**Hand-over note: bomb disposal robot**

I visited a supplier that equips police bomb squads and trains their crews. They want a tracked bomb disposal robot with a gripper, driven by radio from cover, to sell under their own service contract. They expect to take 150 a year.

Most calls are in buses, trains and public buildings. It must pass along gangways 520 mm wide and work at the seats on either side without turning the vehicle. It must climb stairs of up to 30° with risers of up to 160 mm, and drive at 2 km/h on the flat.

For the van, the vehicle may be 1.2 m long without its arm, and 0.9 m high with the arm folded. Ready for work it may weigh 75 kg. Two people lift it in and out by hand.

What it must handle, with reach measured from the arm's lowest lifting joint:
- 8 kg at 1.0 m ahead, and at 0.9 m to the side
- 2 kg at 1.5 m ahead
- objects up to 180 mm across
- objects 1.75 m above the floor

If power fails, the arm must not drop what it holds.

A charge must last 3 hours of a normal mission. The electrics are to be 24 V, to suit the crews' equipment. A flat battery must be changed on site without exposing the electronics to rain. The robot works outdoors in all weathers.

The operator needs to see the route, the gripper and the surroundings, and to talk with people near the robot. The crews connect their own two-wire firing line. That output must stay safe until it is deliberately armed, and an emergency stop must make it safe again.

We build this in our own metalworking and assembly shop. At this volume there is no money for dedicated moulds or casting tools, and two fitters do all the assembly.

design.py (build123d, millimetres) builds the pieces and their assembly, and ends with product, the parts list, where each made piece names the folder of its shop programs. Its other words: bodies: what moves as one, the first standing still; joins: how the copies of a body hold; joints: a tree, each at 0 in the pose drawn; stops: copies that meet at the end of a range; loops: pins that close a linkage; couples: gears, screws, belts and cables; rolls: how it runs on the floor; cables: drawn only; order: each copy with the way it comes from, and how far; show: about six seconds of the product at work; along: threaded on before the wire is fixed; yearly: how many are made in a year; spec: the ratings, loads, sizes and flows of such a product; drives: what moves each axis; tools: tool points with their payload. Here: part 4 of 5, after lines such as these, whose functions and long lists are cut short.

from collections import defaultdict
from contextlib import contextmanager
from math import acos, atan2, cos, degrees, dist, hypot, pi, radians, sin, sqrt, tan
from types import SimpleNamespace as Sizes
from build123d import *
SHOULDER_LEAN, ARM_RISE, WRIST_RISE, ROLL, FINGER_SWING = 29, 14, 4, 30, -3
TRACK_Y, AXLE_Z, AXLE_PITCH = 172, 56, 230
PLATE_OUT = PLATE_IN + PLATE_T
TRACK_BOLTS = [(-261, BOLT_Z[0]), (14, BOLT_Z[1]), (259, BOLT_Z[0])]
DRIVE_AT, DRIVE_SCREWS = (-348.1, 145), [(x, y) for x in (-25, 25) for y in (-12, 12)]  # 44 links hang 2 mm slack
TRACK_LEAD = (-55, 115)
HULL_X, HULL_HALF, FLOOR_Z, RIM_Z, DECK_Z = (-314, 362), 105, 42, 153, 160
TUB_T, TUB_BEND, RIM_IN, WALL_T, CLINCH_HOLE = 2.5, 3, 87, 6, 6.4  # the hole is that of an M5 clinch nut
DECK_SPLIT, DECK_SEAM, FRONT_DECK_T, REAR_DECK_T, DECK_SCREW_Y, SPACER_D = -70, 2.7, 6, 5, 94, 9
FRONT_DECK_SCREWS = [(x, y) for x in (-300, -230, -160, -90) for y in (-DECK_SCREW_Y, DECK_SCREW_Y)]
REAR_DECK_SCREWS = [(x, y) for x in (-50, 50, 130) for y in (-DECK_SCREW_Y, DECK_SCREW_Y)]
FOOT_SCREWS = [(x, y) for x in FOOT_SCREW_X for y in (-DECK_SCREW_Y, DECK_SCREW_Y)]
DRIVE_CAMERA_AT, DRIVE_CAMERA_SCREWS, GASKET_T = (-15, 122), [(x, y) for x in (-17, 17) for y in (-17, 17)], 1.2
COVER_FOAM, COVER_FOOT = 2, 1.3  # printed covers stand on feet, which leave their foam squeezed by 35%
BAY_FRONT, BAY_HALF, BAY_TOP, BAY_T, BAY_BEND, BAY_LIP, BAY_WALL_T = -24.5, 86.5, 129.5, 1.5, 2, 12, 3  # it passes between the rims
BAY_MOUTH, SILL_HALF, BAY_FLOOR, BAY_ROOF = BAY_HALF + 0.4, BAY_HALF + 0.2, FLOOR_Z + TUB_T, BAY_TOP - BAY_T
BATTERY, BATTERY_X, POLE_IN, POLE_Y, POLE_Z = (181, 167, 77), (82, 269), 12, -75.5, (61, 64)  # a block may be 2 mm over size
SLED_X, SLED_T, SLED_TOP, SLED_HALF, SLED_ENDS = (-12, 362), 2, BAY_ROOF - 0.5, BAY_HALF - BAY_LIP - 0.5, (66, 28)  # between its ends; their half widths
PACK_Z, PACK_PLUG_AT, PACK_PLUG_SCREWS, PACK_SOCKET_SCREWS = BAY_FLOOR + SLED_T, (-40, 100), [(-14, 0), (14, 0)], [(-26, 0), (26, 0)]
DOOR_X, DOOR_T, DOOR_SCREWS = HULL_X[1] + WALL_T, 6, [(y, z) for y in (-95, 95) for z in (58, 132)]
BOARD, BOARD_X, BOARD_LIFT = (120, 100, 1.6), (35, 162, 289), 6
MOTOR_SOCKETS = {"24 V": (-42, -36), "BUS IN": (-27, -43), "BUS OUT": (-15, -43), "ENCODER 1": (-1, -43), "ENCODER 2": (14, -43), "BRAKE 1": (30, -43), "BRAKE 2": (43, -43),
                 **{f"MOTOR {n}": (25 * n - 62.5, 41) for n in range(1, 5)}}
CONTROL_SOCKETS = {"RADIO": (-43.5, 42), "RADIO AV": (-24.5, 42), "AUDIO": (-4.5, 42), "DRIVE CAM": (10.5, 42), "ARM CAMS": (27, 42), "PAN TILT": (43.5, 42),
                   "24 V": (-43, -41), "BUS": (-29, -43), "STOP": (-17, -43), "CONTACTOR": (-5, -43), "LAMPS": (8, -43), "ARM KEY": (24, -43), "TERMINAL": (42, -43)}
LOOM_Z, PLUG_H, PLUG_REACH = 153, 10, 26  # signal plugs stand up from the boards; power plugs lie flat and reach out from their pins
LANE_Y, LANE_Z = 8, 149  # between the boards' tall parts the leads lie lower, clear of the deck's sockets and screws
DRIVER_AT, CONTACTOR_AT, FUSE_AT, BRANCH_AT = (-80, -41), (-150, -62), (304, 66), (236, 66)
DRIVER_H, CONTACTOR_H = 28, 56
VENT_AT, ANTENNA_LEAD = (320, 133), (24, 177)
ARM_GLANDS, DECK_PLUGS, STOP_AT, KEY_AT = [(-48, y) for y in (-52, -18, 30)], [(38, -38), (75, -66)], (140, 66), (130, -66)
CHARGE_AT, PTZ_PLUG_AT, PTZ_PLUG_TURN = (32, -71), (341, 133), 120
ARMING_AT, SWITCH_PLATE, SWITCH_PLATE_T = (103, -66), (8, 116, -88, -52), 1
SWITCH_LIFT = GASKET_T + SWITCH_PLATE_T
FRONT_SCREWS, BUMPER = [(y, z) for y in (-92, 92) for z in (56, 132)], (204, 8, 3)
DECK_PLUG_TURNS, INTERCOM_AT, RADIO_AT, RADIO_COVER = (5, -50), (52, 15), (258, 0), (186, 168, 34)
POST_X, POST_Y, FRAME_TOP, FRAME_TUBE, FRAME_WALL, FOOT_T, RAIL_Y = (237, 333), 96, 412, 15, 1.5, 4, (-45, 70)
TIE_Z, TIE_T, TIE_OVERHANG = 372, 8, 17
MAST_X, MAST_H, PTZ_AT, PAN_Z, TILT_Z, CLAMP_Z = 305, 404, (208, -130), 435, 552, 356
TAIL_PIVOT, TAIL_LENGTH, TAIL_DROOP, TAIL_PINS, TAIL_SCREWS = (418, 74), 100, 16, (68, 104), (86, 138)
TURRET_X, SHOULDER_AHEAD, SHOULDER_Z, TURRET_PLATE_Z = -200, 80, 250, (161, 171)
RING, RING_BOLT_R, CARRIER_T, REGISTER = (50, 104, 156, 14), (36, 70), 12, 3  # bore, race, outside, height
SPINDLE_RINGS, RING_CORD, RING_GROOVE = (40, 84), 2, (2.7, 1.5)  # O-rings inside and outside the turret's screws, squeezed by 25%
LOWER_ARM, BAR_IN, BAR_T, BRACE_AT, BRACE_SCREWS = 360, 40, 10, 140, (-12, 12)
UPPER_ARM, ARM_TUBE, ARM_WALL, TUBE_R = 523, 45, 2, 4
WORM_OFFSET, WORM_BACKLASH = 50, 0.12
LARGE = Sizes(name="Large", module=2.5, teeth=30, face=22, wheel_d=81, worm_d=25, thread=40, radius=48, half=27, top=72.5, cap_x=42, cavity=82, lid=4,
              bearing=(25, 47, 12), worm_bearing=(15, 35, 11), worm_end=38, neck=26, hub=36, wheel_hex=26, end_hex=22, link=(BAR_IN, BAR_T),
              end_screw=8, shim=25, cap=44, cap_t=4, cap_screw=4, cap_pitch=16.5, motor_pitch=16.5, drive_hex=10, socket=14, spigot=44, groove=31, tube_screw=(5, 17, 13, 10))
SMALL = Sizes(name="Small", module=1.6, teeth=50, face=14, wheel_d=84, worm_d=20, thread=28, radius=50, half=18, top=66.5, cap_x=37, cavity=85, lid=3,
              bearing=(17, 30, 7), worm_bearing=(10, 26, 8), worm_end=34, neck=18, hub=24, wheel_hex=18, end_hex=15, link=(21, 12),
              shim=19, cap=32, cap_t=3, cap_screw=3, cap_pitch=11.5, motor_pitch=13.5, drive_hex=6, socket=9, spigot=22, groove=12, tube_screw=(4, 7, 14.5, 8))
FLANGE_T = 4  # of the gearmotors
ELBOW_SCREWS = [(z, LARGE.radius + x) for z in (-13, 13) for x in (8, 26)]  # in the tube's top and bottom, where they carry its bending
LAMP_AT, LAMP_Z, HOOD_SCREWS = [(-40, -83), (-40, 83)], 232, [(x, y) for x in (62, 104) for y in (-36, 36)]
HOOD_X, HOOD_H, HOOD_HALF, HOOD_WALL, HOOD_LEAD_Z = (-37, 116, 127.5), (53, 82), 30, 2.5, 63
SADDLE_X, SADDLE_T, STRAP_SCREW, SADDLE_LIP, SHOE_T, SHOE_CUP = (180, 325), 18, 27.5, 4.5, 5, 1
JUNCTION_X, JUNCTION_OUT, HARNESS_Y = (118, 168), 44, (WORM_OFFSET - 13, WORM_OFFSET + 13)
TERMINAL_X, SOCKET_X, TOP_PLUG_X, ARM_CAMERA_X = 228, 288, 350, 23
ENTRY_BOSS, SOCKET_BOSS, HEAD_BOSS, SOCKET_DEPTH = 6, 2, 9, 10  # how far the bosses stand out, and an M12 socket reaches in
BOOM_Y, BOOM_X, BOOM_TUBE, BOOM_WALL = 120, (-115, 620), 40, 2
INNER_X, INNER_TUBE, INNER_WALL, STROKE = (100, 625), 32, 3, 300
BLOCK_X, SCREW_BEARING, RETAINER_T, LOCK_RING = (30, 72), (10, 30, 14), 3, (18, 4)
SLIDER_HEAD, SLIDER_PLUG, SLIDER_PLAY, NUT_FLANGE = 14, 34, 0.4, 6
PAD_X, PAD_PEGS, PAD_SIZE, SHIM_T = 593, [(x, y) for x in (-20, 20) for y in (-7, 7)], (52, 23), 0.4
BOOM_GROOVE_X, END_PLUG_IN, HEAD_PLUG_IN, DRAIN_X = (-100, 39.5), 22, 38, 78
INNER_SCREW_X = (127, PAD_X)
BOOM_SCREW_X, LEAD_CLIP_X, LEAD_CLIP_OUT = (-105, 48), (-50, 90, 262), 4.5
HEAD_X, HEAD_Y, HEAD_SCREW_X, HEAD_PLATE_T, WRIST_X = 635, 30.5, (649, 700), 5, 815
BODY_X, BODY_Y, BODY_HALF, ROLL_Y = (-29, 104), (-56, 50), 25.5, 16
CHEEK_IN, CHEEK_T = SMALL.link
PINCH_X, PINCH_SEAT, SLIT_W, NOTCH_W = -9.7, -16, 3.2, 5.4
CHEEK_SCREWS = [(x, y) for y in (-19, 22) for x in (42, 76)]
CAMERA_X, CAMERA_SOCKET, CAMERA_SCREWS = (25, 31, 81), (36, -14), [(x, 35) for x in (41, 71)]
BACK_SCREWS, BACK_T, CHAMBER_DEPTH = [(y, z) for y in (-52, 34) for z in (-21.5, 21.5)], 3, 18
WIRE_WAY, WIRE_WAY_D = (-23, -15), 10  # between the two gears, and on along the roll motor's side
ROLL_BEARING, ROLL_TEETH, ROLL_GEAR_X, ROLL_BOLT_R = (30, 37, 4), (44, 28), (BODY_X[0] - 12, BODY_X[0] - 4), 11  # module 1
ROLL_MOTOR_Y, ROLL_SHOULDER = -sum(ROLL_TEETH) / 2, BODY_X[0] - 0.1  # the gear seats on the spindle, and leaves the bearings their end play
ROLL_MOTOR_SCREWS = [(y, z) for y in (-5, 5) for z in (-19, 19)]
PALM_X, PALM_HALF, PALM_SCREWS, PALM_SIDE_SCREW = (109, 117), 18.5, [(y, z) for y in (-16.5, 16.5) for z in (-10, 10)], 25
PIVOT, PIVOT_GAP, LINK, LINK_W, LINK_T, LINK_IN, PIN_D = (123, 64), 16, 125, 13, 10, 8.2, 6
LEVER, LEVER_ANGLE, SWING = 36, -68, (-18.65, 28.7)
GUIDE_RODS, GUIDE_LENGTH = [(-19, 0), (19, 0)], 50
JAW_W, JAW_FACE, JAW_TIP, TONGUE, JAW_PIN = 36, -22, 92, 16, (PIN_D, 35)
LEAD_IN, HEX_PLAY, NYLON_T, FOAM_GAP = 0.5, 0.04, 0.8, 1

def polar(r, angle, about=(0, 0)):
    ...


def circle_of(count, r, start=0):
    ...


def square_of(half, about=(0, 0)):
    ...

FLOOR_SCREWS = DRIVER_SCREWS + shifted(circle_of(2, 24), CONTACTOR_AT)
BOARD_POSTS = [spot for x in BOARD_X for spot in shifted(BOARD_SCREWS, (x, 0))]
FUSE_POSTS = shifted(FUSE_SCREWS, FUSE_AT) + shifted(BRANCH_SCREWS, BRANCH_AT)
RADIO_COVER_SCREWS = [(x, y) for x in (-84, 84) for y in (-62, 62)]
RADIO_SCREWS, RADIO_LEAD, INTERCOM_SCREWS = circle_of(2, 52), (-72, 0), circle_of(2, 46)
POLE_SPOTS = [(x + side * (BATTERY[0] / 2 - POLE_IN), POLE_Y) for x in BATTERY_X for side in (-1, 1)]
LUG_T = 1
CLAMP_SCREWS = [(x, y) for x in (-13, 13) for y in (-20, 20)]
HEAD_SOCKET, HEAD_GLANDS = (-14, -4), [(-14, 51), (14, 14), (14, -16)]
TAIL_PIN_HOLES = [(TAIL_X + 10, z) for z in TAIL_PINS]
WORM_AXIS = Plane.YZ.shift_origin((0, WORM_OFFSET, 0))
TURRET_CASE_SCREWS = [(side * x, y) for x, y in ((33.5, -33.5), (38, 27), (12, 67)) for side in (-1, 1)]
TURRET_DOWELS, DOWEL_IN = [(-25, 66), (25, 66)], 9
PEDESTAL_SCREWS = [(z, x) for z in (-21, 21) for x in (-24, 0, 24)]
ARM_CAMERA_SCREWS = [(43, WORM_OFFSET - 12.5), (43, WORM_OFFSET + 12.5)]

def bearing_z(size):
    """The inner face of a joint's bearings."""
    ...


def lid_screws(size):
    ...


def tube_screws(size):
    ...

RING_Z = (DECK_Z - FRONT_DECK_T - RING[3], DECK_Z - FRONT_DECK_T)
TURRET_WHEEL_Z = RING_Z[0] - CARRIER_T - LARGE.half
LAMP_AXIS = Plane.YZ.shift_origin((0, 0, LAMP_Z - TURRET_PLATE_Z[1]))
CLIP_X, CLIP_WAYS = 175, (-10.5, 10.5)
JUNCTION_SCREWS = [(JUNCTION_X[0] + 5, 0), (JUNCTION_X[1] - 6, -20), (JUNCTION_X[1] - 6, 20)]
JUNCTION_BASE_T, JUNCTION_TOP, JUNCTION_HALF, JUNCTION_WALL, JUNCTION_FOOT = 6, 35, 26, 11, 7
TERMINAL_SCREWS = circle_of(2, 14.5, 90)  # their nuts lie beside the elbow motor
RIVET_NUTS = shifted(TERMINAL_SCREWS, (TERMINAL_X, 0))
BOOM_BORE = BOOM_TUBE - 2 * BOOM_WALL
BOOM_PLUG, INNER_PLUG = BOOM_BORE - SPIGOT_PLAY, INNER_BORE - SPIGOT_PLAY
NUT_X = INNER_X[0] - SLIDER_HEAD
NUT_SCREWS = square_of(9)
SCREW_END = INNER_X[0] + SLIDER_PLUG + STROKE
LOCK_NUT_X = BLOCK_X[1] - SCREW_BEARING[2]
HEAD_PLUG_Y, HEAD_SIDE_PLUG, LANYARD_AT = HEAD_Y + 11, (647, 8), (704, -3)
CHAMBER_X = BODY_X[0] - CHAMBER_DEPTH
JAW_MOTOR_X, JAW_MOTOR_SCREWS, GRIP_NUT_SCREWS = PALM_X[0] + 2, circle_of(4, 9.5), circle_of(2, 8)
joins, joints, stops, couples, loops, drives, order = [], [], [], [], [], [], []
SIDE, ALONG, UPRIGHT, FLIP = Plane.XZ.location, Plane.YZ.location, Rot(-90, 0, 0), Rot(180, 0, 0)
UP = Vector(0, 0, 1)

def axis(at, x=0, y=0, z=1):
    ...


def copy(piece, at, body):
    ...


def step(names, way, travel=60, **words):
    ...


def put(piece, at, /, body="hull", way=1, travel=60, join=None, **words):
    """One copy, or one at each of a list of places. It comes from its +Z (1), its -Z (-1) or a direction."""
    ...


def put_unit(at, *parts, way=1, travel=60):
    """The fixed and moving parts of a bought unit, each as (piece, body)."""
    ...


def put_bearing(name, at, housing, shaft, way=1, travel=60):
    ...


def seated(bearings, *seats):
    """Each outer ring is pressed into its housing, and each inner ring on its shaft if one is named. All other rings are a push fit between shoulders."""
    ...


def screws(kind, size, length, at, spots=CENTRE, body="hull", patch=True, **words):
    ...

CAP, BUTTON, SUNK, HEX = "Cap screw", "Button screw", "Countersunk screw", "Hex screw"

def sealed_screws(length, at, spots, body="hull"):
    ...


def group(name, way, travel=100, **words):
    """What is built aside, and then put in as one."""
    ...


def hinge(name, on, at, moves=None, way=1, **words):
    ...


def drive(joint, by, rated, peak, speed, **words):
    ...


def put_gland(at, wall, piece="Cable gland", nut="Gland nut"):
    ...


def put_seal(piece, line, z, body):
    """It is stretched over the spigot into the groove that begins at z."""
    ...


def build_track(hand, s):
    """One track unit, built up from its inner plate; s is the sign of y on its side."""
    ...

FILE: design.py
def build_hull():
    tub = put("Hull tub", Pos())
    front = Pos(HULL_X[0] - WALL_T, 0, 0) * ALONG
    nose = put("Front wall", front, way=-1, join=("weld", tub))  # TIG, all round
    put("Bumper strip", front * Pos(0, RIM_Z - BUMPER[1] / 2, -BUMPER[2]), way=-1, join=("weld", nose))
    stern = put("Rear wall", Pos(HULL_X[1], 0, 0) * ALONG, join=("weld", tub))
    for s in (-1, 1):
        spots = [Pos(x, s * (HULL_HALF - TUB_T) + WALL_T * (s < 0), 0) * SIDE for x, _ in TRACK_BOLTS]
        put("Hull rib", spots, join=("weld", tub), path=[[0, -30 * s, 0], [0, 0, 130]])
    for s in (-1, 1):
        spots = [Pos(x, y, RIM_Z - TUB_T) * FLIP for x, y in FRONT_DECK_SCREWS + REAR_DECK_SCREWS + FOOT_SCREWS if s * y > 0]
        put("Clinch nut", spots, join=("press", tub), path=[[0, 0, -8], [0, -30 * s, 0], [0, 0, 40]])
        spots = [Pos(HULL_X[1], y, z) * ALONG * FLIP for y, z in DOOR_SCREWS if s * y > 0]
        put("Clinch nut", spots, join=("press", stern), path=[[-3, 0, 0], [0, -30 * s, 0], [0, 0, 130]])
    sealed_screws(8, front * FLIP, [(y, -z) for y, z in FRONT_SCREWS])
    put_gland(SIDE * Pos(*VENT_AT, -HULL_HALF) * FLIP, TUB_T, "Hull vent", "Small gland nut")
    put_gland(SIDE * Pos(*PTZ_PLUG_AT, HULL_HALF) * Rot(0, 0, PTZ_PLUG_TURN), TUB_T, "Camera plug")
    for hand, s in (("left", -1), ("right", 1)):
        wall = lambda x, z, y=HULL_HALF: Plane((x, s * y, z), (1, 0, 0), (0, s, 0)).location
        put_gland(wall(*TRACK_LEAD), TUB_T)
        for spot in TRACK_BOLTS:
            put("Track standoff", wall(*spot))
            screws(HEX, 8, 20, wall(*spot, HULL_HALF - TUB_T - WALL_T) * FLIP, path=[[0, -50 * s, 0], [0, 0, 160]])
        with group(f"{hand} track unit", Vector(0, s, 0)):
            build_track(hand, s)
        put("Track bolt", [wall(*spot, TRACK_Y + PLATE_OUT) for spot in TRACK_BOLTS], travel=100)
    camera = Pos(HULL_X[0] - WALL_T - GASKET_T, *DRIVE_CAMERA_AT) * ALONG * FLIP
    put("Camera gasket", camera)
    put("Drive camera", camera)
    screws(BUTTON, 3, 10, camera * Pos(0, 0, 4), DRIVE_CAMERA_SCREWS)
    for piece, spot in (("Track driver", DRIVER_AT), ("Contactor", CONTACTOR_AT)):
        put(piece, Pos(*spot, BAY_FLOOR), travel=130)
    sealed_screws(10, Pos(0, 0, FLOOR_Z) * FLIP, [(x, -y) for x, y in FLOOR_SCREWS])
    with group("battery bay", UP, path=[[-WALL_T - 1, 0, 0], [0, 0, 130]]):
        bay, wall = put("Battery bay", Pos(), join=("glue", tub)), Pos(BAY_FRONT - BAY_WALL_T, 0, 0) * ALONG
        end = put("Bay wall", wall, way=-1, join=("weld", bay))  # TIG, gas-tight
        put("Board standoff", [Pos(*spot, BAY_ROOF) for spot in BOARD_POSTS + FUSE_POSTS], way=-1, travel=10, join=("press", bay))
        put("Battery socket", wall * Pos(*PACK_PLUG_AT) * FLIP)
        sealed_screws(8, wall * Pos(*PACK_PLUG_AT, BAY_WALL_T), PACK_SOCKET_SCREWS)
        put("Battery chock", Pos((BAY_FRONT + SLED_X[0] - SLED_T) / 2, 0, PACK_Z + 3) * Rot(0, 0, 90), way=Vector(1, 0, 0), join=("glue", end))
    joins.append([end, tub, "glue"])


def build_battery():
    rear, poles, door = Vector(1, 0, 0), Pos(0, 0, PACK_Z + POLE_Z[1]), Pos(DOOR_X, 0, 0) * ALONG
    with group("battery pack", rear, 420):  # a charged pack is changed for the flat one by hand, and the hull stays sealed
        sled, plug = put("Battery sled", Pos()), Pos(SLED_X[0], *PACK_PLUG_AT) * ALONG
        put("Battery plug", plug * Pos(0, 0, -SLED_T) * FLIP)
        screws(BUTTON, 4, 8, plug, PACK_PLUG_SCREWS)
        blocks = put("Battery", [Pos(x, 0, PACK_Z) for x in BATTERY_X], travel=90, join=("glue", sled))
        put("Battery strap", Pos(sum(BATTERY_X) / 2, 0, PACK_Z), travel=70, join=("glue", *blocks))
        put("Main fuse", poles * Pos(sum(BATTERY_X) / 2, POLE_Y))
        put("Cable lug", [poles * Pos(*spot) * Rot(0, 0, turn) for spot, turn in zip(POLE_SPOTS[::3], (180, 0))])
        put("Terminal nut", [Pos(*spot, PACK_Z + POLE_Z[0]) * FLIP for spot in POLE_SPOTS], way=Vector(0, -1, 0), travel=20)
        screws(BUTTON, 5, 12, poles * Pos(0, 0, LUG_T), POLE_SPOTS, patch=False)
    with group("battery door", rear):
        plate = put("Battery door", door)
        put("Tail mount", SIDE, way=rear)
        screws(SUNK, 6, 16, door * FLIP, [(0, -z) for z in TAIL_SCREWS])
        put("Battery pad", door * Pos(0, PACK_Z + 17), way=-1, join=("glue", plate))
    put("Thumb screw", [door * Pos(*spot, DOOR_T) for spot in DOOR_SCREWS], travel=25)


def build_electrics():
    posts = Pos(0, 0, BAY_ROOF + BOARD_LIFT)
    for piece, x in zip(("Motor board", "Motor board", "Control board"), BOARD_X):
        put(piece, posts * Pos(x, 0))
    screws(BUTTON, 3, 5, posts * Pos(0, 0, BOARD[2]), BOARD_POSTS)
    put("Fuse holder", posts * Pos(*FUSE_AT))
    put("Branch fuse block", posts * Pos(*BRANCH_AT))
    screws(BUTTON, 3, 8, posts * Pos(0, 0, 5), FUSE_POSTS)
    put("Deck gasket", Pos(0, 0, RIM_Z))
    put("Rear deck spacer", [Pos(*spot, RIM_Z) for spot in REAR_DECK_SCREWS + FOOT_SCREWS], travel=20)
    put("Deck seam seal", Pos(DECK_SPLIT, 0, DECK_Z - REAR_DECK_T / 2) * ALONG, travel=10, join=("glue", "Front deck-1"))
    with group("rear deck", UP):
        put("Rear deck", Pos(0, 0, DECK_Z - REAR_DECK_T))
        for piece, spot in (("Stop button", STOP_AT), ("Key switch", KEY_AT), *[("Cable gland", spot) for spot in ARM_GLANDS]):
            put_gland(Pos(*spot, DECK_Z), REAR_DECK_T, piece)
        put("Switch gasket", Pos(0, 0, DECK_Z))
        put("Switch plate", Pos(0, 0, DECK_Z + GASKET_T))
        for piece, spot in (("Charging socket", CHARGE_AT), ("Arming switch", ARMING_AT)):
            put_gland(Pos(*spot, DECK_Z + SWITCH_LIFT), REAR_DECK_T + SWITCH_LIFT, piece)
        put("Deck grommet", Pos(*RADIO_AT, DECK_Z) * Pos(*RADIO_LEAD))
        for spot, turn, lift in zip(DECK_PLUGS, DECK_PLUG_TURNS, (0, SWITCH_LIFT)):
            put("Angled plug", Pos(*spot, DECK_Z + lift) * Rot(0, 0, turn))
        for piece, spot, holes in (("Intercom", INTERCOM_AT, INTERCOM_SCREWS), ("Radio", RADIO_AT, RADIO_SCREWS)):
            put(piece, Pos(*spot, DECK_Z))
            sealed_screws(10, Pos(*spot, DECK_Z + 4), holes)
        put("Radio gasket", Pos(*RADIO_AT, DECK_Z))
        with group("radio cover", UP):
            put("Radio cover", Pos(*RADIO_AT, DECK_Z + COVER_FOOT))
            put_gland(Pos(RADIO_AT[0] + RADIO_COVER[0] / 2, *ANTENNA_LEAD) * ALONG, 2.5, "Small gland", "Small gland nut")
        sealed_screws(12, Pos(*RADIO_AT, DECK_Z + COVER_FOOT + 5), RADIO_COVER_SCREWS)
    screws(BUTTON, 5, 14, Pos(0, 0, DECK_Z), REAR_DECK_SCREWS)


def build_rear_frame():
    top = FRAME_TOP - FRAME_TUBE / 2
    with group("rear frame", UP):  # TIG welded in a jig
        posts = []
        for s in (-1, 1):
            foot = put("Frame foot", Pos(0, s * POST_Y, DECK_Z + FOOT_T * (s < 0)) * Rot(180 * (s < 0), 0, 0), way=UP)
            posts.append(put("Frame post", [Plane((x, s * POST_Y, DECK_Z + FOOT_T), (0, 0, 1), (-s, 0, 0)).location for x in POST_X], way=UP, join=("weld", foot)))
        put("Frame tie", Pos(0, POST_Y, TIE_Z), join=("weld", *posts[1]))
        beams = [put("Frame beam", Pos(x, 0, top) * ALONG, way=UP, join=("weld", *pair)) for x, pair in zip(POST_X, zip(*posts))]
        put("Frame rail", [Pos(POST_X[0] + FRAME_TUBE / 2, y, top) for y in RAIL_Y], join=("weld", *beams))
    for s in (-1, 1):
        screws(BUTTON, 5, 18, Pos(0, 0, DECK_Z + FOOT_T), [(x, y) for x, y in FOOT_SCREWS if s * y > 0], path=[[0, 0, 22], [0, 160 * s, 0]])
    put("Mast sleeve", Pos(MAST_X, RAIL_Y[1], FRAME_TOP - FRAME_TUBE))
    put("Antenna", Pos(MAST_X, RAIL_Y[1], FRAME_TOP))
    put("Lock nut", Pos(MAST_X, RAIL_Y[1], FRAME_TOP - FRAME_TUBE) * FLIP, travel=20)
    pan, tilt = Pos(*PTZ_AT, PAN_Z), Pos(*PTZ_AT, TILT_Z)
    camera = [copy("Camera pan base", pan, "hull"), copy("Camera yoke", pan, "camera yoke"), copy("Camera head", tilt, "camera head")]
    step(camera, Vector(0, -1, 0))
    put("Small plug", tilt * ALONG * Pos(*HEAD_SOCKET, 42) * Rot(0, 0, 90), "camera head", travel=15)
    clamp = Pos(POST_X[0], -POST_Y - FRAME_TUBE / 2, CLAMP_Z) * UPRIGHT
    put("Camera clamp", clamp, travel=30)
    screws(CAP, 4, 30, clamp * Pos(0, 0, FRAME_TUBE + 8), CLAMP_SCREWS)
    hinge("camera pan", "hull", pan, "camera yoke", range=[-170, 170])
    hinge("camera tilt", "camera yoke", tilt * UPRIGHT, "camera head", range=[-60, 60])
    drive("camera pan", camera[:2], 1.5, 3, 40)
    drive("camera tilt", camera[1:], 1.5, 3, 40)


def build_tail():
    pivot = SIDE * Pos(*TAIL_PIVOT) * Rot(0, 0, -TAIL_DROOP)
    with group("tail", Vector(1, 0, 0)):
        post = put("Tail post", SIDE)
        put("Tail axle", pivot * Pos(TAIL_LENGTH, 0), "tail")
        for hand, at in (("left", pivot), ("right", pivot * FLIP)):
            washer = put("Friction washer", at * Pos(0, 0, 16), "tail")
            put("Tail arm", at * Pos(0, 0, 26), "tail")
            put("Friction washer", at * Pos(0, 0, 38), "tail")
            put("Tail roller", at * Pos(TAIL_LENGTH, 0, 38.25), f"{hand} tail roller")
            put("Roller sleeve", at * Pos(TAIL_LENGTH, 0, 38), "tail")
            screws(BUTTON, 8, 40, at * Pos(TAIL_LENGTH, 0, 52.5), body="tail")
        screws(HEX, 8, 110, pivot * Pos(0, 0, 48), body="tail", patch=False)
        put("Lock nut", pivot * FLIP * Pos(0, 0, 48), "tail", travel=20)
    put("Ring pin", [SIDE * Pos(*spot, 16) * Rot(0, 0, 25) for spot in TAIL_PIN_HOLES], travel=42)
    hinge("tail", "hull", pivot, range=[-15, 124], holds_by=[washer, post])
    for hand, at in (("left", pivot), ("right", pivot * FLIP)):
        hinge(f"{hand} tail roller", "tail", at * Pos(TAIL_LENGTH, 0, 44))


def put_case(joint, piece, size, at, body):
    """A gear case with the worm's inner bearing, which goes in before the wheel."""
    case = put(piece, at, body)
    put_bearing(f"{size.name} worm", at * WORM_AXIS.location * Pos(0, 0, size.worm_end - size.worm_bearing[2]), body, f"{joint} worm", -1, 100)
    return case


def put_worm(joint, size, at, body, wheel, angle, way, worm_piece):
    """The worm is screwed in through its wheel, which stands at that angle; way is the wheel's sense as the joint's value rises."""
    line, spin = at * WORM_AXIS.location, f"{joint} worm"
    turn = line * Rot(0, 0, 180 + size.teeth * (angle - 90))
    screw = put(worm_piece, turn, spin, -1, 140, lead=pi * size.module, at=line.position)
    put_bearing(f"{size.name} worm", line * Pos(0, 0, -size.worm_end), body, spin, -1, 30)
    put(f"{size.name} shim pack", line * Pos(0, 0, -size.worm_end) * FLIP, body, travel=20)
    cap = line * Pos(0, 0, -size.cap_x) * FLIP
    put(f"{size.name} worm cap", cap, body, travel=20)
    screws(SUNK, size.cap_screw, 2 * size.cap_screw + 2, cap * Pos(0, 0, size.cap_t), square_of(size.cap_pitch), body)
    hinge(spin, body, line)
    couples.append({"follows": spin, "drive": joint, "ratio": way * size.teeth, "between": [screw, wheel]})
    return turn


def put_gearmotor(piece, size, at, shaft_at, body, spin):
    motor = [copy(piece, at, body), copy(f"{piece} shaft", shaft_at, spin)]
    step(motor, axis(at), 25)
    screws(CAP, 3, 10, at * Pos(0, 0, FLANGE_T), square_of(size.motor_pitch), body)
    return motor


def put_worm_motor(joint, size, at, turn, body, x, piece=None, nose=0):
    return put_gearmotor(piece or f"{size.name} gearmotor", size, at * WORM_AXIS.location * Pos(0, 0, x), turn * Pos(0, 0, x - nose), body, f"{joint} worm")


def put_gear_case(joint, piece, size, at, body, shaft_body, angle, way, worm_piece):
    case, turned_to = put_case(joint, piece, size, at, body), at * Rot(0, 0, angle)
    lower = put_bearing(f"{size.name} joint", at * FLIP * Pos(0, 0, bearing_z(size)), body, shaft_body, -1)
    with group(f"{joint} shaft", axis(at), 90):
        shaft = put(f"{size.name} shaft", turned_to, shaft_body)
        wheel = put(f"{size.name} worm wheel", turned_to, shaft_body, travel=70, join=("press", shaft))
    seated([lower], case)
    with group(f"{joint} lid", axis(at), 60):
        put(f"{size.name} lid", at, body)
        put_bearing(f"{size.name} joint", at * Pos(0, 0, bearing_z(size)), body, shaft_body, -1)
    screws(BUTTON, 3, 2 * size.lid + 2, at * Pos(0, 0, size.half), lid_screws(size), body)
    if size is LARGE:
        for side in (at, at * FLIP):
            put("Arm collar", side, shaft_body)
    return put_worm(joint, size, at, body, wheel, angle, way, worm_piece)


def put_tube_screws(size, at, body):
    for side in (1, -1):
        screws(BUTTON, size.tube_screw[0], size.tube_screw[3], at * Rot(180 * (side < 0), 0, 0) * Pos(0, 0, ARM_TUBE / 2), [(x, side * y) for x, y in tube_screws(size)], body)


# Rated and peak N m, degrees a second. Greased, the large worms pass on 0.45 of the motor's work, the small 0.40; breaking away (friction 0.17), 0.35 and 0.30
LARGE_DRIVE = 270, 360, 8  # 20 N m x 30 x 0.45; 336 breaking away, of which 8 kg at 1.2 m ask 190 at most
TURRET_DRIVE = 90, 120, 15  # 7 N m x 30 x 0.45; the loaded arm, drawn in, asks 55 on a slope of 35 degrees
SMALL_DRIVE = 40, 60, 15  # 3.5 N m x 50 x 0.30 = 52 breaking away
TURRET = Pos(TURRET_X, 0, 0)
SHOULDER = Plane((TURRET_X - SHOULDER_AHEAD, 0, SHOULDER_Z), (-1, 0, 0), (0, 1, 0)).location
LOWER = SHOULDER * Rot(0, 0, 180 - SHOULDER_LEAN)
ELBOW_BEND = 180 - SHOULDER_LEAN - ARM_RISE
ELBOW = LOWER * Pos(LOWER_ARM, 0) * Rot(0, 0, -ELBOW_BEND)
UPPER = ELBOW * Pos(0, WORM_OFFSET)
BOOM = ELBOW * Pos(0, BOOM_Y)
WRIST = BOOM * Pos(WRIST_X, HEAD_Y - WORM_OFFSET)
CHEEK = WRIST * Rot(0, 0, WRIST_RISE) * Pos(0, 0, -CHEEK_IN)
GRIPPER = CHEEK * Pos(0, ROLL_Y, -CHEEK_T - BODY_HALF)
PALM = GRIPPER * Rot(ROLL, 0, 0)

def build_turret():
    at, plate = TURRET * Pos(0, 0, TURRET_WHEEL_Z), TURRET * Pos(0, 0, TURRET_PLATE_Z[1])
    put("Front gasket", Pos(0, 0, RIM_Z))
    put("Front deck spacer", [Pos(*spot, RIM_Z) for spot in FRONT_DECK_SCREWS], travel=20)
    with group("front deck", UP, 120):
        put_bearing("Slewing", TURRET, "hull", "turret")
        deck = put("Front deck", Pos(0, 0, RING_Z[1]))
        put("Turret seal", TURRET * Pos(0, 0, RING_Z[1]), travel=20, join=("press", deck))
        spindle = put("Turret spindle", TURRET, "turret", travel=90)
        wheel = put("Large worm wheel", at, "turret", -1, join=("press", spindle))
        put("End washer", at * FLIP * Pos(0, 0, bearing_z(LARGE)), "turret")
        screws(BUTTON, 8, 16, at * FLIP * Pos(0, 0, bearing_z(LARGE) + 4), body="turret")
        with group("turret gear case", -UP, 80):
            case = put_case("turret", "Turret gear case", LARGE, at, "hull")
            put("Turret dowel", [at * Pos(*spot, LARGE.half - DOWEL_IN) for spot in TURRET_DOWELS], travel=20, join=("press", case))
            put("Turret carrier", TURRET * Pos(0, 0, RING_Z[0] - CARRIER_T))
            screws(SUNK, 4, 20, TURRET * Pos(0, 0, RING_Z[0]), TURRET_CASE_SCREWS)
        put("Sealing screw", [TURRET * Pos(*spot, DECK_Z) for spot in circle_of(8, RING_BOLT_R[1])], travel=35)
        turn = put_worm("turret", LARGE, at, "hull", wheel, 0, 1, "Large worm")
        drive("turret", put_worm_motor("turret", LARGE, at, turn, "hull", LARGE.cap_x, "Turret gearmotor"), *TURRET_DRIVE, brake=True)
    screws(SUNK, 5, 14, Pos(0, 0, DECK_Z), FRONT_DECK_SCREWS)
    hinge("turret", "hull", TURRET * Pos(0, 0, RING_Z[1]), range=[-90, 90])  # the controller's range, with no stop; with the boom on, it holds the turret within 10 degrees until the boom's tail and plug have cleared the camera

    for piece in ("Inner spindle seal", "Outer spindle seal"):
        put(piece, TURRET * Pos(0, 0, TURRET_PLATE_Z[0] - RING_GROOVE[1] / 2), "turret", travel=20)
    at = SHOULDER * Rot(0, 0, 180)
    with group("shoulder", UP):
        turn = put_gear_case("shoulder", "Shoulder pedestal", LARGE, at, "turret", "lower arm", -SHOULDER_LEAN, -1, "Large worm")
        put("Turret plate", TURRET * Pos(0, 0, TURRET_PLATE_Z[0]), "turret", -1)
        screws(SUNK, 6, 20, TURRET * Pos(0, 0, TURRET_PLATE_Z[0]) * FLIP, [(x - SHOULDER_AHEAD, y) for y, x in PEDESTAL_SCREWS], "turret")
    put("Sealing screw", [plate * Pos(*spot) for spot in circle_of(6, RING_BOLT_R[0], 30)], "turret", travel=35)
    drive("shoulder", put_worm_motor("shoulder", LARGE, at, turn, "turret", LARGE.cap_x), *LARGE_DRIVE, brake=True)
    put("Work lamp", [plate * Pos(*spot) for spot in LAMP_AT], "turret")
    put("Angled plug", [plate * Pos(*spot) * LAMP_AXIS.location * Pos(0, 0, 32) * Rot(0, 0, -90) for spot in LAMP_AT], "turret", travel=20)
    hood = put("Motor hood", plate, "turret", path=[[6, 0, 0], [0, 0, 130]])
    put("Hood grommet", plate * Pos(HOOD_X[1], 0, HOOD_LEAD_Z) * ALONG, "turret", travel=15, join=("snap", hood))
    screws(BUTTON, 4, 12, plate * Pos(0, 0, 4), HOOD_SCREWS, "turret")
    hinge("shoulder", "turret", SHOULDER, "lower arm", -1, range=[-25, 115])  # with the boom on, the elbow folds too for the last 8 degrees


def put_wrist(joint, at, body, shaft_body, angle):
    case = at * Rot(0, 180, 0)
    with group(joint, axis(at, 1, 0, 0), 120):
        turn = put_gear_case(joint, "Wrist case", SMALL, case, body, shaft_body, 180 - angle, -1, "Small worm")
        drive(joint, put_worm_motor(joint, SMALL, case, turn, body, SMALL.radius + SMALL.spigot, nose=SMALL.spigot), *SMALL_DRIVE, brake=True)
        put_seal("Arm tube seal", case * WORM_AXIS.location, SMALL.radius + SMALL.groove, body)
    put_tube_screws(SMALL, case, body)
    hinge(joint, body, at, shaft_body, range=[-90 - angle, 90 - angle])
    return case


def build_arm():
    body = "upper arm"
    hinge("elbow", "lower arm", ELBOW, body, range=[-38, 102])
    with group(body, UP):
        turn = put_gear_case("elbow", "Elbow case", LARGE, ELBOW, body, "lower arm", ELBOW_BEND, -1, "Elbow worm")
        drive("elbow", put_worm_motor("elbow", LARGE, ELBOW, turn, body, LARGE.radius + LARGE.spigot), *LARGE_DRIVE, brake=True)
        put_seal("Arm tube seal", UPPER * ALONG, LARGE.radius + LARGE.groove, body)
        left, top = UPPER * FLIP * Pos(0, 0, ARM_TUBE / 2), UPPER * Pos(TOP_PLUG_X, ARM_TUBE / 2) * UPRIGHT
        right = UPPER * Pos(SOCKET_X, 0, ARM_TUBE / 2) * Rot(0, 0, 180)
        with group("upper arm tube", axis(ELBOW, 1, 0, 0), 230):
            tube = put("Upper arm tube", UPPER, body)
            put("Entry boss", left * Pos(SOCKET_X, 0), body, join=("weld", tube))
            for at in (top, right):
                put("Socket boss", at, body, join=("weld", tube))
            put("Junction base", left, body, join=("weld", tube))
        put_tube_screws(LARGE, ELBOW, body)
        for side in (UPPER, UPPER * FLIP):
            screws(BUTTON, 5, 10, side * UPRIGHT * Pos(0, 0, ARM_TUBE / 2), [(x, z) for z, x in ELBOW_SCREWS], body)
        put("Rivet nut", [left * Pos(*spot) for spot in RIVET_NUTS], body, join=("crimp", tube))
        put("Cable entry", left * Pos(SOCKET_X, 0, ENTRY_BOSS) * Rot(0, 0, 180), body, travel=20)
        put("Gripper plug", top * Pos(0, 0, SOCKET_BOSS), body, travel=20)  # the boom's lead, or with the boom off the gripper's
        put("Angled plug", right * Pos(0, 0, SOCKET_BOSS), body, travel=20)  # the telescope's lead
        case = put_wrist("idle wrist", ELBOW * Pos(UPPER_ARM, 0), body, "idle wrist", 0)
        put("Arm camera", case * Pos(0, 0, SMALL.half), body)
        screws(BUTTON, 3, 10, case * Pos(0, 0, SMALL.half + 4), ARM_CAMERA_SCREWS, body)
        put("Junction gasket", left * Pos(0, 0, JUNCTION_BASE_T), body)
        with group("junction box", axis(left)):
            box = put("Junction box", left, body)
            put("Harness plug", [ELBOW * Pos(JUNCTION_X[0], y, -JUNCTION_OUT) * ALONG * FLIP for y in HARNESS_Y], body, travel=15)
            put("Junction end grommet", UPPER * Pos(JUNCTION_X[1], 0, -JUNCTION_OUT) * ALONG, body, join=("snap", box))
        sealed_screws(35, left * Pos(0, 0, JUNCTION_TOP), JUNCTION_SCREWS, body)
        put("Firing terminal", left * Pos(TERMINAL_X, 0), body)
        sealed_screws(12, left * Pos(TERMINAL_X, 0, 5), TERMINAL_SCREWS, body)
    put("Arm brace", LOWER * Pos(BRACE_AT, 0) * UPRIGHT, "lower arm", travel=30)
    for side in (LOWER, LOWER * FLIP):
        put("Lower arm bar", side * Pos(0, 0, BAR_IN), "lower arm", join=("press", "Large shaft-1", "Large shaft-2"),  # drawn on by screws in the shafts' ends
            path=[axis(side) * 10.5, axis(LOWER, 0, -1, 0) * 8, [-40, 0, 0], axis(side) * 30, [0, 0, 60], axis(side) * 160])
        screws(BUTTON, 5, 20, side * Pos(BRACE_AT, 0, BAR_IN + BAR_T), [(x, 0) for x in BRACE_SCREWS], "lower arm")
        put("End washer", [side * Pos(x, 0, BAR_IN + BAR_T) for x in (0, LOWER_ARM)], "lower arm", path=[axis(side) * 3, [-30, 0, 0], axis(side) * 30, [0, 0, 120]])
        screws(BUTTON, 8, 16, side * Pos(0, 0, BAR_IN + BAR_T + 4), [(0, 0), (LOWER_ARM, 0)], "lower arm")
    clip = LOWER * FLIP * Pos(CLIP_X, 0, BAR_IN + BAR_T)
    put("Cable clip", clip, "lower arm")
    screws(CAP, 4, 25, clip * Pos(0, 0, 17), body="lower arm")


def build_boom():
    body, line, ahead, up = "upper arm", BOOM * ALONG, axis(BOOM, 1, 0, 0), axis(BOOM, 0, 1, 0)
    sides, rail = (BOOM, BOOM * FLIP), BOOM * Pos(0, BOOM_TUBE / 2) * UPRIGHT
    faces = [BOOM * Rot(90 * k, 0, 0) for k in range(4)]
    for x in SADDLE_X:
        strap = UPPER * Pos(x, -ARM_TUBE / 2) * UPRIGHT * FLIP
        put("Boom saddle", ELBOW * Pos(x, 0) * Rot(0, 90, 0), body, up)
        put("Saddle strap", strap, body, travel=20)
        screws(CAP, 5, 16, strap * Pos(0, 0, 6), [(0, -STRAP_SCREW), (0, STRAP_SCREW)], body)
    with group("boom", up, path=[up * (SADDLE_LIP + 0.25), axis(BOOM) * -55, up * 150]):
        tube = put("Boom tube", BOOM, body)
        for k, face in enumerate(faces, 1):
            at = face * Pos(PAD_X, 0, BOOM_BORE / 2)
            with group(f"pad {k}", ahead, path=[axis(at) * -2.5, ahead * 70]):
                put("Slide pad", at, body)
                put("Pad shim", at, body, travel=10)
        put("Boom wiper", line * Pos(0, 0, BOOM_X[1]), body, join=("glue", tube))
        put("Clamp shoe", [rail * Pos(x, 0) for x in SADDLE_X], body, join=("glue", tube))
        put("Lead clip", [rail * Pos(x, 0, -BOOM_TUBE) * FLIP * Rot(0, 0, turn) for x, turn in zip(LEAD_CLIP_X, (0, 0, 90))], body, join=("glue", tube))
        with group("telescope", -ahead, 780):
            screw = [copy("Lead screw", line, "lead screw"), copy("Lead screw nut", line * Pos(0, 0, NUT_X), "inner boom")]
            step(screw, ahead)
            put("Bearing retainer", line * Pos(0, 0, BLOCK_X[1]), body, -1)
            put_bearing("Screw", line * Pos(0, 0, LOCK_NUT_X), body, "lead screw", -1)
            put("Screw lock ring", line * Pos(0, 0, LOCK_NUT_X) * FLIP, "lead screw")
            put("Thrust block", BOOM, body, -ahead)
            put_seal("Boom seal", line, BOOM_GROOVE_X[1], body)
            screws(BUTTON, 3, 8, line * Pos(0, 0, BLOCK_X[1] + RETAINER_T), square_of(SMALL.motor_pitch), body)
            at = line * Pos(0, 0, BLOCK_X[0]) * FLIP
            drive("telescope", put_gearmotor("Boom gearmotor", SMALL, at, at, body, "lead screw"), 400, 700, 25, brake=True)
            with group("slider", ahead, 380):
                slider = put("Boom slider", BOOM, "inner boom")
                for face in faces:
                    put("Threaded insert", face * Pos(INNER_SCREW_X[0], 0, INNER_PLUG / 2), "inner boom", join=("press", slider))  # knurled, and set hot
            screws(CAP, 3, 55, line * Pos(0, 0, INNER_X[0] + SLIDER_PLUG), NUT_SCREWS, "inner boom")
            stop = put("Large washer", line * Pos(0, 0, SCREW_END), "lead screw")
            screws(BUTTON, 6, 12, line * Pos(0, 0, SCREW_END + 1.6), body="lead screw")
            put("Inner tube", BOOM, "inner boom", ahead, 380)
            for face in faces:
                screws(SUNK, 3, 8, face * Pos(INNER_SCREW_X[0], 0, INNER_TUBE / 2), body="inner boom")
        with group("boom end", -ahead, 60):
            put("Boom end plug", BOOM, body)
            put_seal("Boom seal", line, BOOM_GROOVE_X[0], body)
        put("Head bracket", BOOM, "inner boom", ahead)
        for side in sides:
            screws(BUTTON, 4, 6, side * Pos(0, 0, BOOM_TUBE / 2), [(x, 0) for x in BOOM_SCREW_X], body)
            screws(SUNK, 3, 8, side * Pos(PAD_X, 0, INNER_TUBE / 2), body="inner boom")
            put("Small blanking plug", side * Pos(PAD_X, 0, BOOM_TUBE / 2), body, travel=10, join=("snap", tube))
        anchor = BOOM * Pos(*LANYARD_AT, -ARM_TUBE / 2) * FLIP  # a tool's lanyard is made fast under this washer
        put("Large washer", anchor, "inner boom", travel=10)
        screws(BUTTON, 6, 12, anchor * Pos(0, 0, 1.6), body="inner boom")
        put("Boom rail", rail, body)
        screws(SUNK, 4, 12, rail * Pos(0, 0, 5), [(x, 0) for x in BOOM_SCREW_X], body)
        put("Angled plug", line * Pos(0, 0, BOOM_X[0] - 3) * Rot(0, 180, 0), body)
        head = BOOM * Pos(0, HEAD_Y)
        socket_at = head * Pos(*HEAD_SIDE_PLUG, -ARM_TUBE / 2) * FLIP
        put("Head gasket", head * Pos(HEAD_X, 0) * ALONG, "inner boom", join=("glue", "Head bracket-1"))
        with group("head tube", ahead):
            head_tube = put("Head tube", head, "inner boom")
            put("Head boss", socket_at, "inner boom", join=("weld", head_tube))
        floor = head * Pos(0, ARM_WALL - ARM_TUBE / 2) * UPRIGHT
        put("Head clamp plate", floor, "inner boom", ahead, 120)
        screws(SUNK, 5, 16, floor * Pos(0, 0, HEAD_PLATE_T), [(x, 0) for x in HEAD_SCREW_X], "inner boom", path=[up * 70])
        put("Gripper plug", socket_at * Pos(0, 0, HEAD_BOSS) * Rot(0, 0, 90), "inner boom", travel=20)
        put("Blanking plug", [head * Pos(x, ARM_TUBE / 2) * UPRIGHT for x in HEAD_SCREW_X], "inner boom", join=("snap", head_tube))
        put_wrist("wrist", WRIST, "inner boom", "gripper", WRIST_RISE)
        put("Straight plug", line * Pos(HEAD_PLUG_Y, 0, INNER_X[1]) * FLIP, "inner boom")
    put("Clamp knob", [rail * Pos(x, 0, SHOE_T - SHOE_CUP) for x in SADDLE_X], body)
    joints.append({"name": "telescope", "type": "slide", "on": body, "moves": "inner boom", "at": (BOOM * Pos(PAD_X, 0)).position, "axis": ahead, "range": [0, STROKE]})
    hinge("lead screw", body, line * Pos(0, 0, LOCK_NUT_X))
    couples.append({"follows": "lead screw", "drive": "telescope", "ratio": -360 / 3, "between": screw, "unit": True})
    return [{"joint": "telescope", "at": 0, "between": screw}, {"joint": "telescope", "at": STROKE, "between": [slider, stop]}]


def crosshead_x(swing):
    return PIVOT[0] + polar(LEVER, LEVER_ANGLE + swing)[0]


def build_finger(name, at):
    swung = lambda gap: at * Pos(PIVOT[0], PIVOT[1] + gap) * Rot(0, 0, FINGER_SWING)
    jaw_at = at * Pos(*polar(LINK, FINGER_SWING, PIVOT))
    jaw = put("Jaw", jaw_at, f"{name} jaw")
    put("Jaw pad", [jaw_at * Pos(JAW_TIP - 10, JAW_FACE, z) * UPRIGHT * FLIP for z in (-12, 12)], f"{name} jaw", travel=15, join=("glue", jaw))
    for piece, body, gap in (("Finger crank", f"{name} crank", 0), ("Finger link", f"{name} link", PIVOT_GAP)):
        pair = [put(piece, swung(gap) * Pos(0, 0, z), body, way) for z, way in ((LINK_IN, 1), (-LINK_IN - LINK_T, -1))]
        put("Pivot pin", swung(gap) * Pos(0, 0, -22.5), body, join=("press", *pair))
        put("Jaw pin", swung(gap) * Pos(LINK, 0) * Rot(180 * (name == "upper"), 0, 0) * Pos(0, 0, LINK_IN + LINK_T), body, join=("press", *pair))
        if gap == 0:
            put("Knuckle pin", swung(gap) * Pos(*polar(LEVER, LEVER_ANGLE), -17.5), body, join=("press", *pair))
        hinge(body, "palm", swung(gap))
    hinge(f"{name} jaw", f"{name} crank", jaw_at)
    loops.append({"between": [f"{name} link", f"{name} jaw"], "at": (jaw_at * Pos(0, PIVOT_GAP)).position, "axis": axis(at)})
    loops.append({"between": ["crosshead", f"{name} crank"], "type": "slot", "at": (swung(0) * Pos(*polar(LEVER, LEVER_ANGLE))).position, "axis": axis(at), "along": axis(at, 0, 1, 0)})


def build_gripper():
    body, line, spun, ahead = "gripper", GRIPPER * ALONG, PALM * ALONG, axis(GRIPPER, 1, 0, 0)
    rear, left = Pos(0, 0, BODY_X[0]), GRIPPER * Pos(0, 0, -BODY_HALF)
    hinge("wrist roll", body, line * Pos(0, 0, BODY_X[1]), "palm")
    with group(body, -axis(GRIPPER)):
        housing = put("Gripper body", GRIPPER, body)
        bearings = [put_bearing("Roll", line * Pos(0, 0, x), body, "palm", way) for x, way in ((BODY_X[0], -1), (BODY_X[1] - ROLL_BEARING[2], 1))]
        spindle = put("Roll spindle", spun, "palm", travel=150)
        seated(bearings, housing)
        lower = line * Pos(ROLL_MOTOR_Y, 0)
        turn = lower * Rot(0, 0, (180 + (180 - ROLL) * ROLL_TEETH[0]) / ROLL_TEETH[1])
        motor = [copy("Roll gearmotor", lower * rear, body), copy("Roll gearmotor shaft", turn * rear, "roll pinion")]
        step(motor, -ahead, 120)
        screws(BUTTON, 3, 8, lower * rear * Pos(0, 0, -3) * FLIP, ROLL_MOTOR_SCREWS, body)
        gear = put("Roll gear", spun, "palm", -1)
        screws(BUTTON, 3, 20, spun * Pos(0, 0, ROLL_GEAR_X[0]) * FLIP, circle_of(3, ROLL_BOLT_R, -30), "palm")
        pinion = put("Roll pinion", turn, "roll pinion", -1)
        put("Large washer", turn * Pos(0, 0, ROLL_GEAR_X[0]) * FLIP, "roll pinion")
        screws(BUTTON, 5, 10, turn * Pos(0, 0, ROLL_GEAR_X[0] - 1.6) * FLIP, body="roll pinion")
        ring = put_unit(line * Pos(0, 0, CHAMBER_X), ("Slip ring stator", body), ("Slip ring rotor", "palm"), way=-1)
        joins.append([ring[1], spindle, "glue"])
        back = line * Pos(0, 0, CHAMBER_X - BACK_T)
        put("Gripper gasket", line * rear, body, -1)
        cover = put("Gripper back", line, body, -1)
        screws(BUTTON, 3, 14, line * rear * Pos(0, 0, -FOAM_GAP - 7) * FLIP, BACK_SCREWS, body)
        screws(SUNK, 3, 6, back * FLIP, circle_of(2, 12), body)
        put("Gripper grommet", back * Pos(*WIRE_WAY) * FLIP, body, travel=15, join=("snap", cover))
        hinge("roll pinion", body, lower * rear)
        couples.append({"follows": "roll pinion", "drive": "wrist roll", "ratio": -ROLL_TEETH[0] / ROLL_TEETH[1], "between": [pinion, gear]})
        drive("wrist roll", motor, 10, 15, 48, brake=True)

        motor = put_unit(spun * Pos(0, 0, JAW_MOTOR_X), ("Grip gearmotor", "palm"), ("Grip screw", "grip screw"), travel=125)
        with group("palm block", ahead):
            palm = put("Palm block", spun, "palm")
            put("Guide rod", [spun * Pos(*spot, PALM_X[0]) for spot in GUIDE_RODS], "palm", travel=20, join=("press", palm))
        screws(SUNK, 3, 10, spun * Pos(0, 0, PALM_X[1]), JAW_MOTOR_SCREWS, "palm")
        screws(SUNK, 4, 12, spun * Pos(0, 0, PALM_X[1]), PALM_SCREWS, "palm")
        head = PALM * Pos(crosshead_x(FINGER_SWING), 0)
        with group("crosshead", ahead):
            put("Crosshead", head, "crosshead")
            nut = put("Grip nut", head * ALONG, "crosshead")
            screws(BUTTON, 3, 10, head * ALONG * Pos(0, 0, 10.5), GRIP_NUT_SCREWS, "crosshead")
        travel = [crosshead_x(swing) - crosshead_x(FINGER_SWING) for swing in SWING]
        joints.append({"name": "grip", "type": "slide", "on": "palm", "moves": "crosshead", "at": head.position, "axis": ahead, "range": travel})
        hinge("grip screw", "palm", spun * Pos(0, 0, JAW_MOTOR_X))
        couples.append({"follows": "grip screw", "drive": "grip", "ratio": -360 / 1.5, "between": [motor[1], nut], "unit": True})
        drive("grip", motor, 1500, 2000, 3, brake=True)
        for name, at in (("upper", PALM), ("lower", PALM * FLIP)):
            build_finger(name, at)
        for at in (PALM, PALM * FLIP):
            put("Palm plate", at * Pos(0, 0, PALM_HALF), "palm")
            screws(BUTTON, 4, 12, at * Pos(sum(PALM_X) / 2, 0, PALM_HALF + 5), circle_of(2, PALM_SIDE_SCREW, 90), "palm")
        put("Gripper camera", left, body, -1)
        put("Small plug", left * ALONG * Pos(*CAMERA_SOCKET, CAMERA_X[0]) * Rot(0, 180, 0), body, travel=15)
        screws(CAP, 4, 25, left * FLIP * Pos(0, 0, 18), [(x, -y) for x, y in CAMERA_SCREWS], body)
        put("Gripper cheek", CHEEK * Pos(0, 0, -CHEEK_T), body, join=("clamp", "Small shaft-2"))
        screws(SUNK, 5, 20, CHEEK * Pos(0, ROLL_Y), CHEEK_SCREWS, body)
    screws(CAP, 6, 30, CHEEK * Pos(PINCH_X, PINCH_SEAT, -CHEEK_T / 2) * UPRIGHT * FLIP, body=body, patch=False)
    return travel


build_hull()
build_turret()
build_electrics()
build_rear_frame()
build_battery()
build_tail()
build_arm()
stops += build_boom()
GRIP_SHUT, GRIP_OPEN = build_gripper()
stops += [{"joint": "grip", "at": GRIP_SHUT, "between": ["Jaw pad-1", "Jaw pad-4"]}, {"joint": "grip", "at": GRIP_OPEN, "between": ["Knuckle pin-1", "Crosshead-1"]}]

# ======== Cables
def run(body, frame, *corners, most=45):
    """A cable's way on one body: straight between its corners, with the widest bends that fit."""
    p = [(frame * Pos(*corner)).position for corner in corners]
    ways = [(b - a).normalized() for a, b in zip(p, p[1:])]
    share = [0, *[tan(radians(a.get_angle(b)) / 2) for a, b in zip(ways, ways[1:])], 0]
    points = [[body, p[0], ways[0]]]
    for k in range(1, len(p) - 1):
        r = min(most, *[(p[n] - p[k]).length / (share[k] + share[n]) for n in (k - 1, k + 1)])
        points += [[body, p[k] - ways[k - 1] * r * share[k], ways[k - 1]], [body, p[k] + ways[k] * r * share[k], ways[k]]]
    points.append([body, p[-1], ways[-1]])
    return points[:1] + [b for a, b in zip(points, points[1:]) if (b[1] - a[1]).length > 1]


def cable(d, *runs, colour="black"):
    cables.append({"d": d, "finish": f"{colour} rubber", "through": [point for part in runs for point in part]})


def lead(d, *corners, colour="black"):
    cable(d, run("hull", Pos(), *corners, most=3.2 * d), colour=colour)


def socket(board, name):
    """The last two corners of a lead to a board: it lies flat into a power plug, and comes down on a signal plug."""
    x, y = (CONTROL_SOCKETS if board == 2 else MOTOR_SOCKETS)[name]
    x, z, side = BOARD_X[board] + x, BAY_ROOF + BOARD_LIFT + BOARD[2], y / abs(y)
    if name == "24 V" or name.startswith("MOTOR"):
        return (x, y + side * (PLUG_REACH + 15 * (name == "24 V")), z + 2), (x, y + side * 8, z + 3)
    return (x, y, LOOM_Z if board == 2 else LANE_Z - 1), (x, y, z + PLUG_H / 2)  # lower under the deck's sockets and grommet


def by_the_edge(board, name):
    """A motor's lead reaches its plug along the bay's right edge, a signal lead from its middle."""
    turn, end = socket(board, name)
    before = [(turn[0] - 28, 40, LOOM_Z), (turn[0] - 28, *turn[1:])] if name.startswith("MOTOR") else [(5, LANE_Y, LANE_Z), (turn[0], LANE_Y, turn[2])]
    return [*before, turn, end]


def wire_battery():  # flat braids of 10 mm2, 15 x 1.2; the long one lies on the blocks
    # They are drawn bare, without the heat-shrink sleeves that make them 2 thick
    (minus, y), (plus, _) = POLE_SPOTS[::3]
    lug, top, x = PACK_Z + POLE_Z[1] + LUG_T, PACK_Z + BATTERY[2] + 0.7, SLED_X[0] - SLED_T - 5
    side, z = PACK_PLUG_AT[0] - 19, PACK_PLUG_AT[1]
    lead(1.2, (minus - 10, y, lug), (x, y, lug), (x, y, z + 4), (x, side, z + 4))
    lead(1.2, (plus + 9, y, lug), (plus + 9, y, top), (plus - 10, y + 18, top), (minus + 20, y + 18, top), (minus, y, top), (x - 2, y, top), (x - 2, y, z - 5), (x - 2, side, z - 5), colour="red")


def wire_hull():
    under_deck, flat_z, feed_z = DECK_Z - REAR_DECK_T, socket(0, "24 V")[0][2], BAY_TOP + 5.5
    above = lambda spot, z: (*spot[:2], z)
    fuse = lambda x, y, at=FUSE_AT: (at[0] + x, at[1] + y, BAY_ROOF + BOARD_LIFT + 11)
    branch = lambda x, y: fuse(x, y, BRANCH_AT)
    studs = [(CONTACTOR_AT[0] + x, CONTACTOR_AT[1], BAY_FLOOR + CONTACTOR_H) for x in (-9, 9)]
    driver = lambda x, y: (DRIVER_AT[0] + x, DRIVER_AT[1] + y, BAY_FLOOR + DRIVER_H)
    plus, minus = ((BAY_FRONT - BAY_WALL_T - 15, PACK_PLUG_AT[0] + y, PACK_PLUG_AT[1]) for y in (-8, 8))
    lead(7, plus, (-85, *plus[1:]), (-115, -56, 123), above(studs[0], 123), studs[0], colour="red")
    lead(7, minus, above(driver(-18, 9), minus[2]), driver(-18, 9))
    lead(7, studs[1], above(studs[1], 123), above(driver(-16, -30), 123), driver(-16, -30), colour="red")
    lead(7, studs[0], above(studs[0], 123), (-112, -25, 123), (-100, 20, 133), (-84, 82, feed_z), (200, 82, feed_z), (224, 85, 145), branch(4, 10), colour="red")
    lead(7, studs[1], above(studs[1], 123), (-106, -25, 125), (-108, 20, 133), (-90, 90, feed_z), (270, 90, feed_z), fuse(0, 10), colour="red")
    for board, y in ((0, 22), (1, 28), (2, 34)):
        lead(4, driver(-18, y), above(driver(-18, y), flat_z), (-70, -78 - 4 * board, flat_z), (socket(board, "24 V")[0][0] - 30, -78 - 4 * board, flat_z - 3), *socket(board, "24 V"))
    for board, y in ((0, -5), (1, 1)):
        x = socket(board, "24 V")[0][0]
        lead(4, fuse(-23, y), fuse(-38, y), (266, 30, 147), (225, 10, 147), (225, -72, flat_z), (x + 30, -72, flat_z - 3), *socket(board, "24 V"), colour="red")
    lead(3, *socket(2, "BUS")[::-1], (235, -30, LOOM_Z), (160, -30, LOOM_Z), *socket(1, "BUS IN"))
    lead(3, *socket(1, "BUS OUT")[::-1], (122, -26, LOOM_Z), (30, -26, LOOM_Z), *socket(0, "BUS IN"))
    lead(3, *socket(0, "BUS OUT")[::-1], (-20, -34, LOOM_Z), (-60, -35, 147), above(driver(0, 28), 134), driver(0, 28))
    # The rear deck tips up about its left edge with all leads plugged in: they pass by that edge, or hang in loops ahead of the batteries
    key, arming, stop, charge = (above(spot, DECK_Z - 16) for spot in (KEY_AT, ARMING_AT, STOP_AT, CHARGE_AT))
    edge = lambda x: ((x, -84, 146), (x + 22, -84, 146))
    lead(3, branch(-16, -5), branch(-32, -5), (212, 30, LOOM_Z), (212, -30, LOOM_Z), (204, -66, 146), (key[0] + 7, *key[1:]), colour="red")
    lead(3, branch(-16, 5), branch(-36, 5), (200, 30, LOOM_Z), (200, -30, LOOM_Z), (200, -80, 144), (56, -80, 144), (charge[0] + 6, charge[1] - 3, charge[2]), colour="red")
    lead(3, driver(-18, 16), above(driver(-18, 16), 144), (-60, *charge[1:]), (charge[0] - 7, *charge[1:]))
    lead(3, (key[0] + 5, key[1] - 5, key[2]), (150, -84, 142), *socket(2, "24 V"), colour="red")
    lead(3, (arming[0], arming[1] - 7, arming[2]), (arming[0], -85, 146), (290, -85, 146), *socket(2, "ARM KEY"))
    lead(3, (stop[0] + 7, *stop[1:]), (166, *stop[1:]), (166, 30, LOOM_Z), (166, -50, LOOM_Z), *edge(166), (235, -60, LOOM_Z), *socket(2, "STOP"))
    lead(3, (CONTACTOR_AT[0], CONTACTOR_AT[1] + 20, 66), (CONTACTOR_AT[0], -24, 66), (-128, -14, 70), (-100, -2, 146), (240, -14, LOOM_Z), *socket(2, "CONTACTOR"))
    x, z = TRACK_LEAD
    for s, *end in ((-1, above(driver(25, -20), z), driver(22, -20)), (1, (x, 88, z), (x, 62, 127), above(driver(12, 38), 127), driver(12, 38))):
        y = s * (TRACK_Y - 3)
        lead(10, (DRIVE_AT[0] + 188, y, DRIVE_AT[1]), (-135, y, DRIVE_AT[1]), (x, y, z), *end)
    for d, x, name in ((4, -44, "MOTOR 1"), (3, -40, "BRAKE 1"), (3, -48, "ENCODER 1")):
        lead(d, (x, WORM_OFFSET - 16.5, TURRET_WHEEL_Z), (x, 4, TURRET_WHEEL_Z), (x, 4, LANE_Z), (-10, 4, LANE_Z), *by_the_edge(0, name))
    lead(3, (HULL_X[0] + 20, *DRIVE_CAMERA_AT), (-270, *DRIVE_CAMERA_AT), (-270, -15, 60), (-112, 14, 60), (-112, 14, 146), (-75, 10, 146), (230, 22, LOOM_Z), *socket(2, "DRIVE CAM"))
    tails = ([(3, 1, "ENCODER 1"), (3, 2, "ARM CAMS"), (3, 2, "TERMINAL")],
             [(4, 0, "MOTOR 2"), (4, 0, "MOTOR 3"), (4, 1, "MOTOR 1"), (4, 1, "MOTOR 2"), (4, 1, "MOTOR 3"), (4, 1, "MOTOR 4"), (3, 1, "BRAKE 1"), (3, 1, "BRAKE 2")],
             [(4, 0, "MOTOR 4"), (3, 0, "BRAKE 2"), (3, 0, "ENCODER 2"), (3, 2, "LAMPS")])
    for gland, ends, down, up in zip(ARM_GLANDS, tails, (-64, -20, 20), (-6, 2, 13)):
        for d, board, name in ends:
            lead(d, above(gland, under_deck), above(gland, 140), (-70, down, 112), (-70, down, 80), (-42, up, 80), (-42, up, LANE_Z), (-16, up, LANE_Z), *by_the_edge(board, name))
    x = RADIO_AT[0] + RADIO_LEAD[0]
    radio = lambda u, y: ((x + u, -40, 147), (x + u, y, 143), (x + u, y, 174), (RADIO_AT[0] - 45, y, 174))
    for name, u, y in (("RADIO", 2, 2), ("RADIO AV", -2, 2)):
        lead(3, *socket(2, name)[::-1], (x + u + 22, -10, LOOM_Z), *edge(x + u)[::-1], *radio(u, y))
    audio, video = (above(plug, DECK_Z + lift - SOCKET_DEPTH) for plug, lift in zip(DECK_PLUGS, (0, SWITCH_LIFT)))
    lead(3, audio, above(audio, 140), (59, -36, 140), (60, -84, 148), (150, -84, 148), (222, -20, LOOM_Z), *socket(2, "AUDIO"))
    lead(3, video, above(video, 139), (100, -80, 139), (x, -82, 141), *radio(0, -2.5))
    x, z = PTZ_PLUG_AT
    lead(3, (x, 8 - HULL_HALF, z), (x, -88, z), (x - 14, -66, LOOM_Z), *socket(2, "PAN TILT"))

def wire_deck():
    tails = [[(*polar(r, turn, plug), DECK_Z + 16 + lift) for r in (34, 48)] for plug, turn, lift in zip(DECK_PLUGS, DECK_PLUG_TURNS, (0, SWITCH_LIFT))]
    lead(4, *tails[0], (118, -28, 186), (118, 15, 196), (INTERCOM_AT[0] + 40, 15, 196))
    cable(4, run("hull", Pos(), *tails[1], (150, -112, 180), (150, -120, 280), (PTZ_AT[0] - 24, PTZ_AT[1] + 4, 280)))
    tail = [(x, -HULL_HALF - 16, z) for x, z in (polar(r, PTZ_PLUG_TURN, PTZ_PLUG_AT) for r in (30, 125))]
    cable(6, run("hull", Pos(), *tail, (PTZ_AT[0] + 44, PTZ_AT[1], PAN_Z - 194)))
    cable(5, run("hull", Pos(), (RADIO_AT[0] + 45, *ANTENNA_LEAD), (350, *ANTENNA_LEAD)),
          run("hull", Pos(), (371, *ANTENNA_LEAD), (396, *ANTENNA_LEAD), (366, 80, 255), (MAST_X, 70, 325), (MAST_X, RAIL_Y[1], FRAME_TOP - 26), most=90))


def wire_camera():
    head, (lamp, upper, lower) = Pos(*PTZ_AT, TILT_Z), HEAD_GLANDS
    cable(3, run("camera head", head, (34, *lamp), (53.5, *lamp), (53.5, HEAD_SOCKET[0], HEAD_SOCKET[1] + 20)))
    cable(3, run("camera head", head, (50, *upper), (72, *upper), (72, *lower), (50, *lower)))
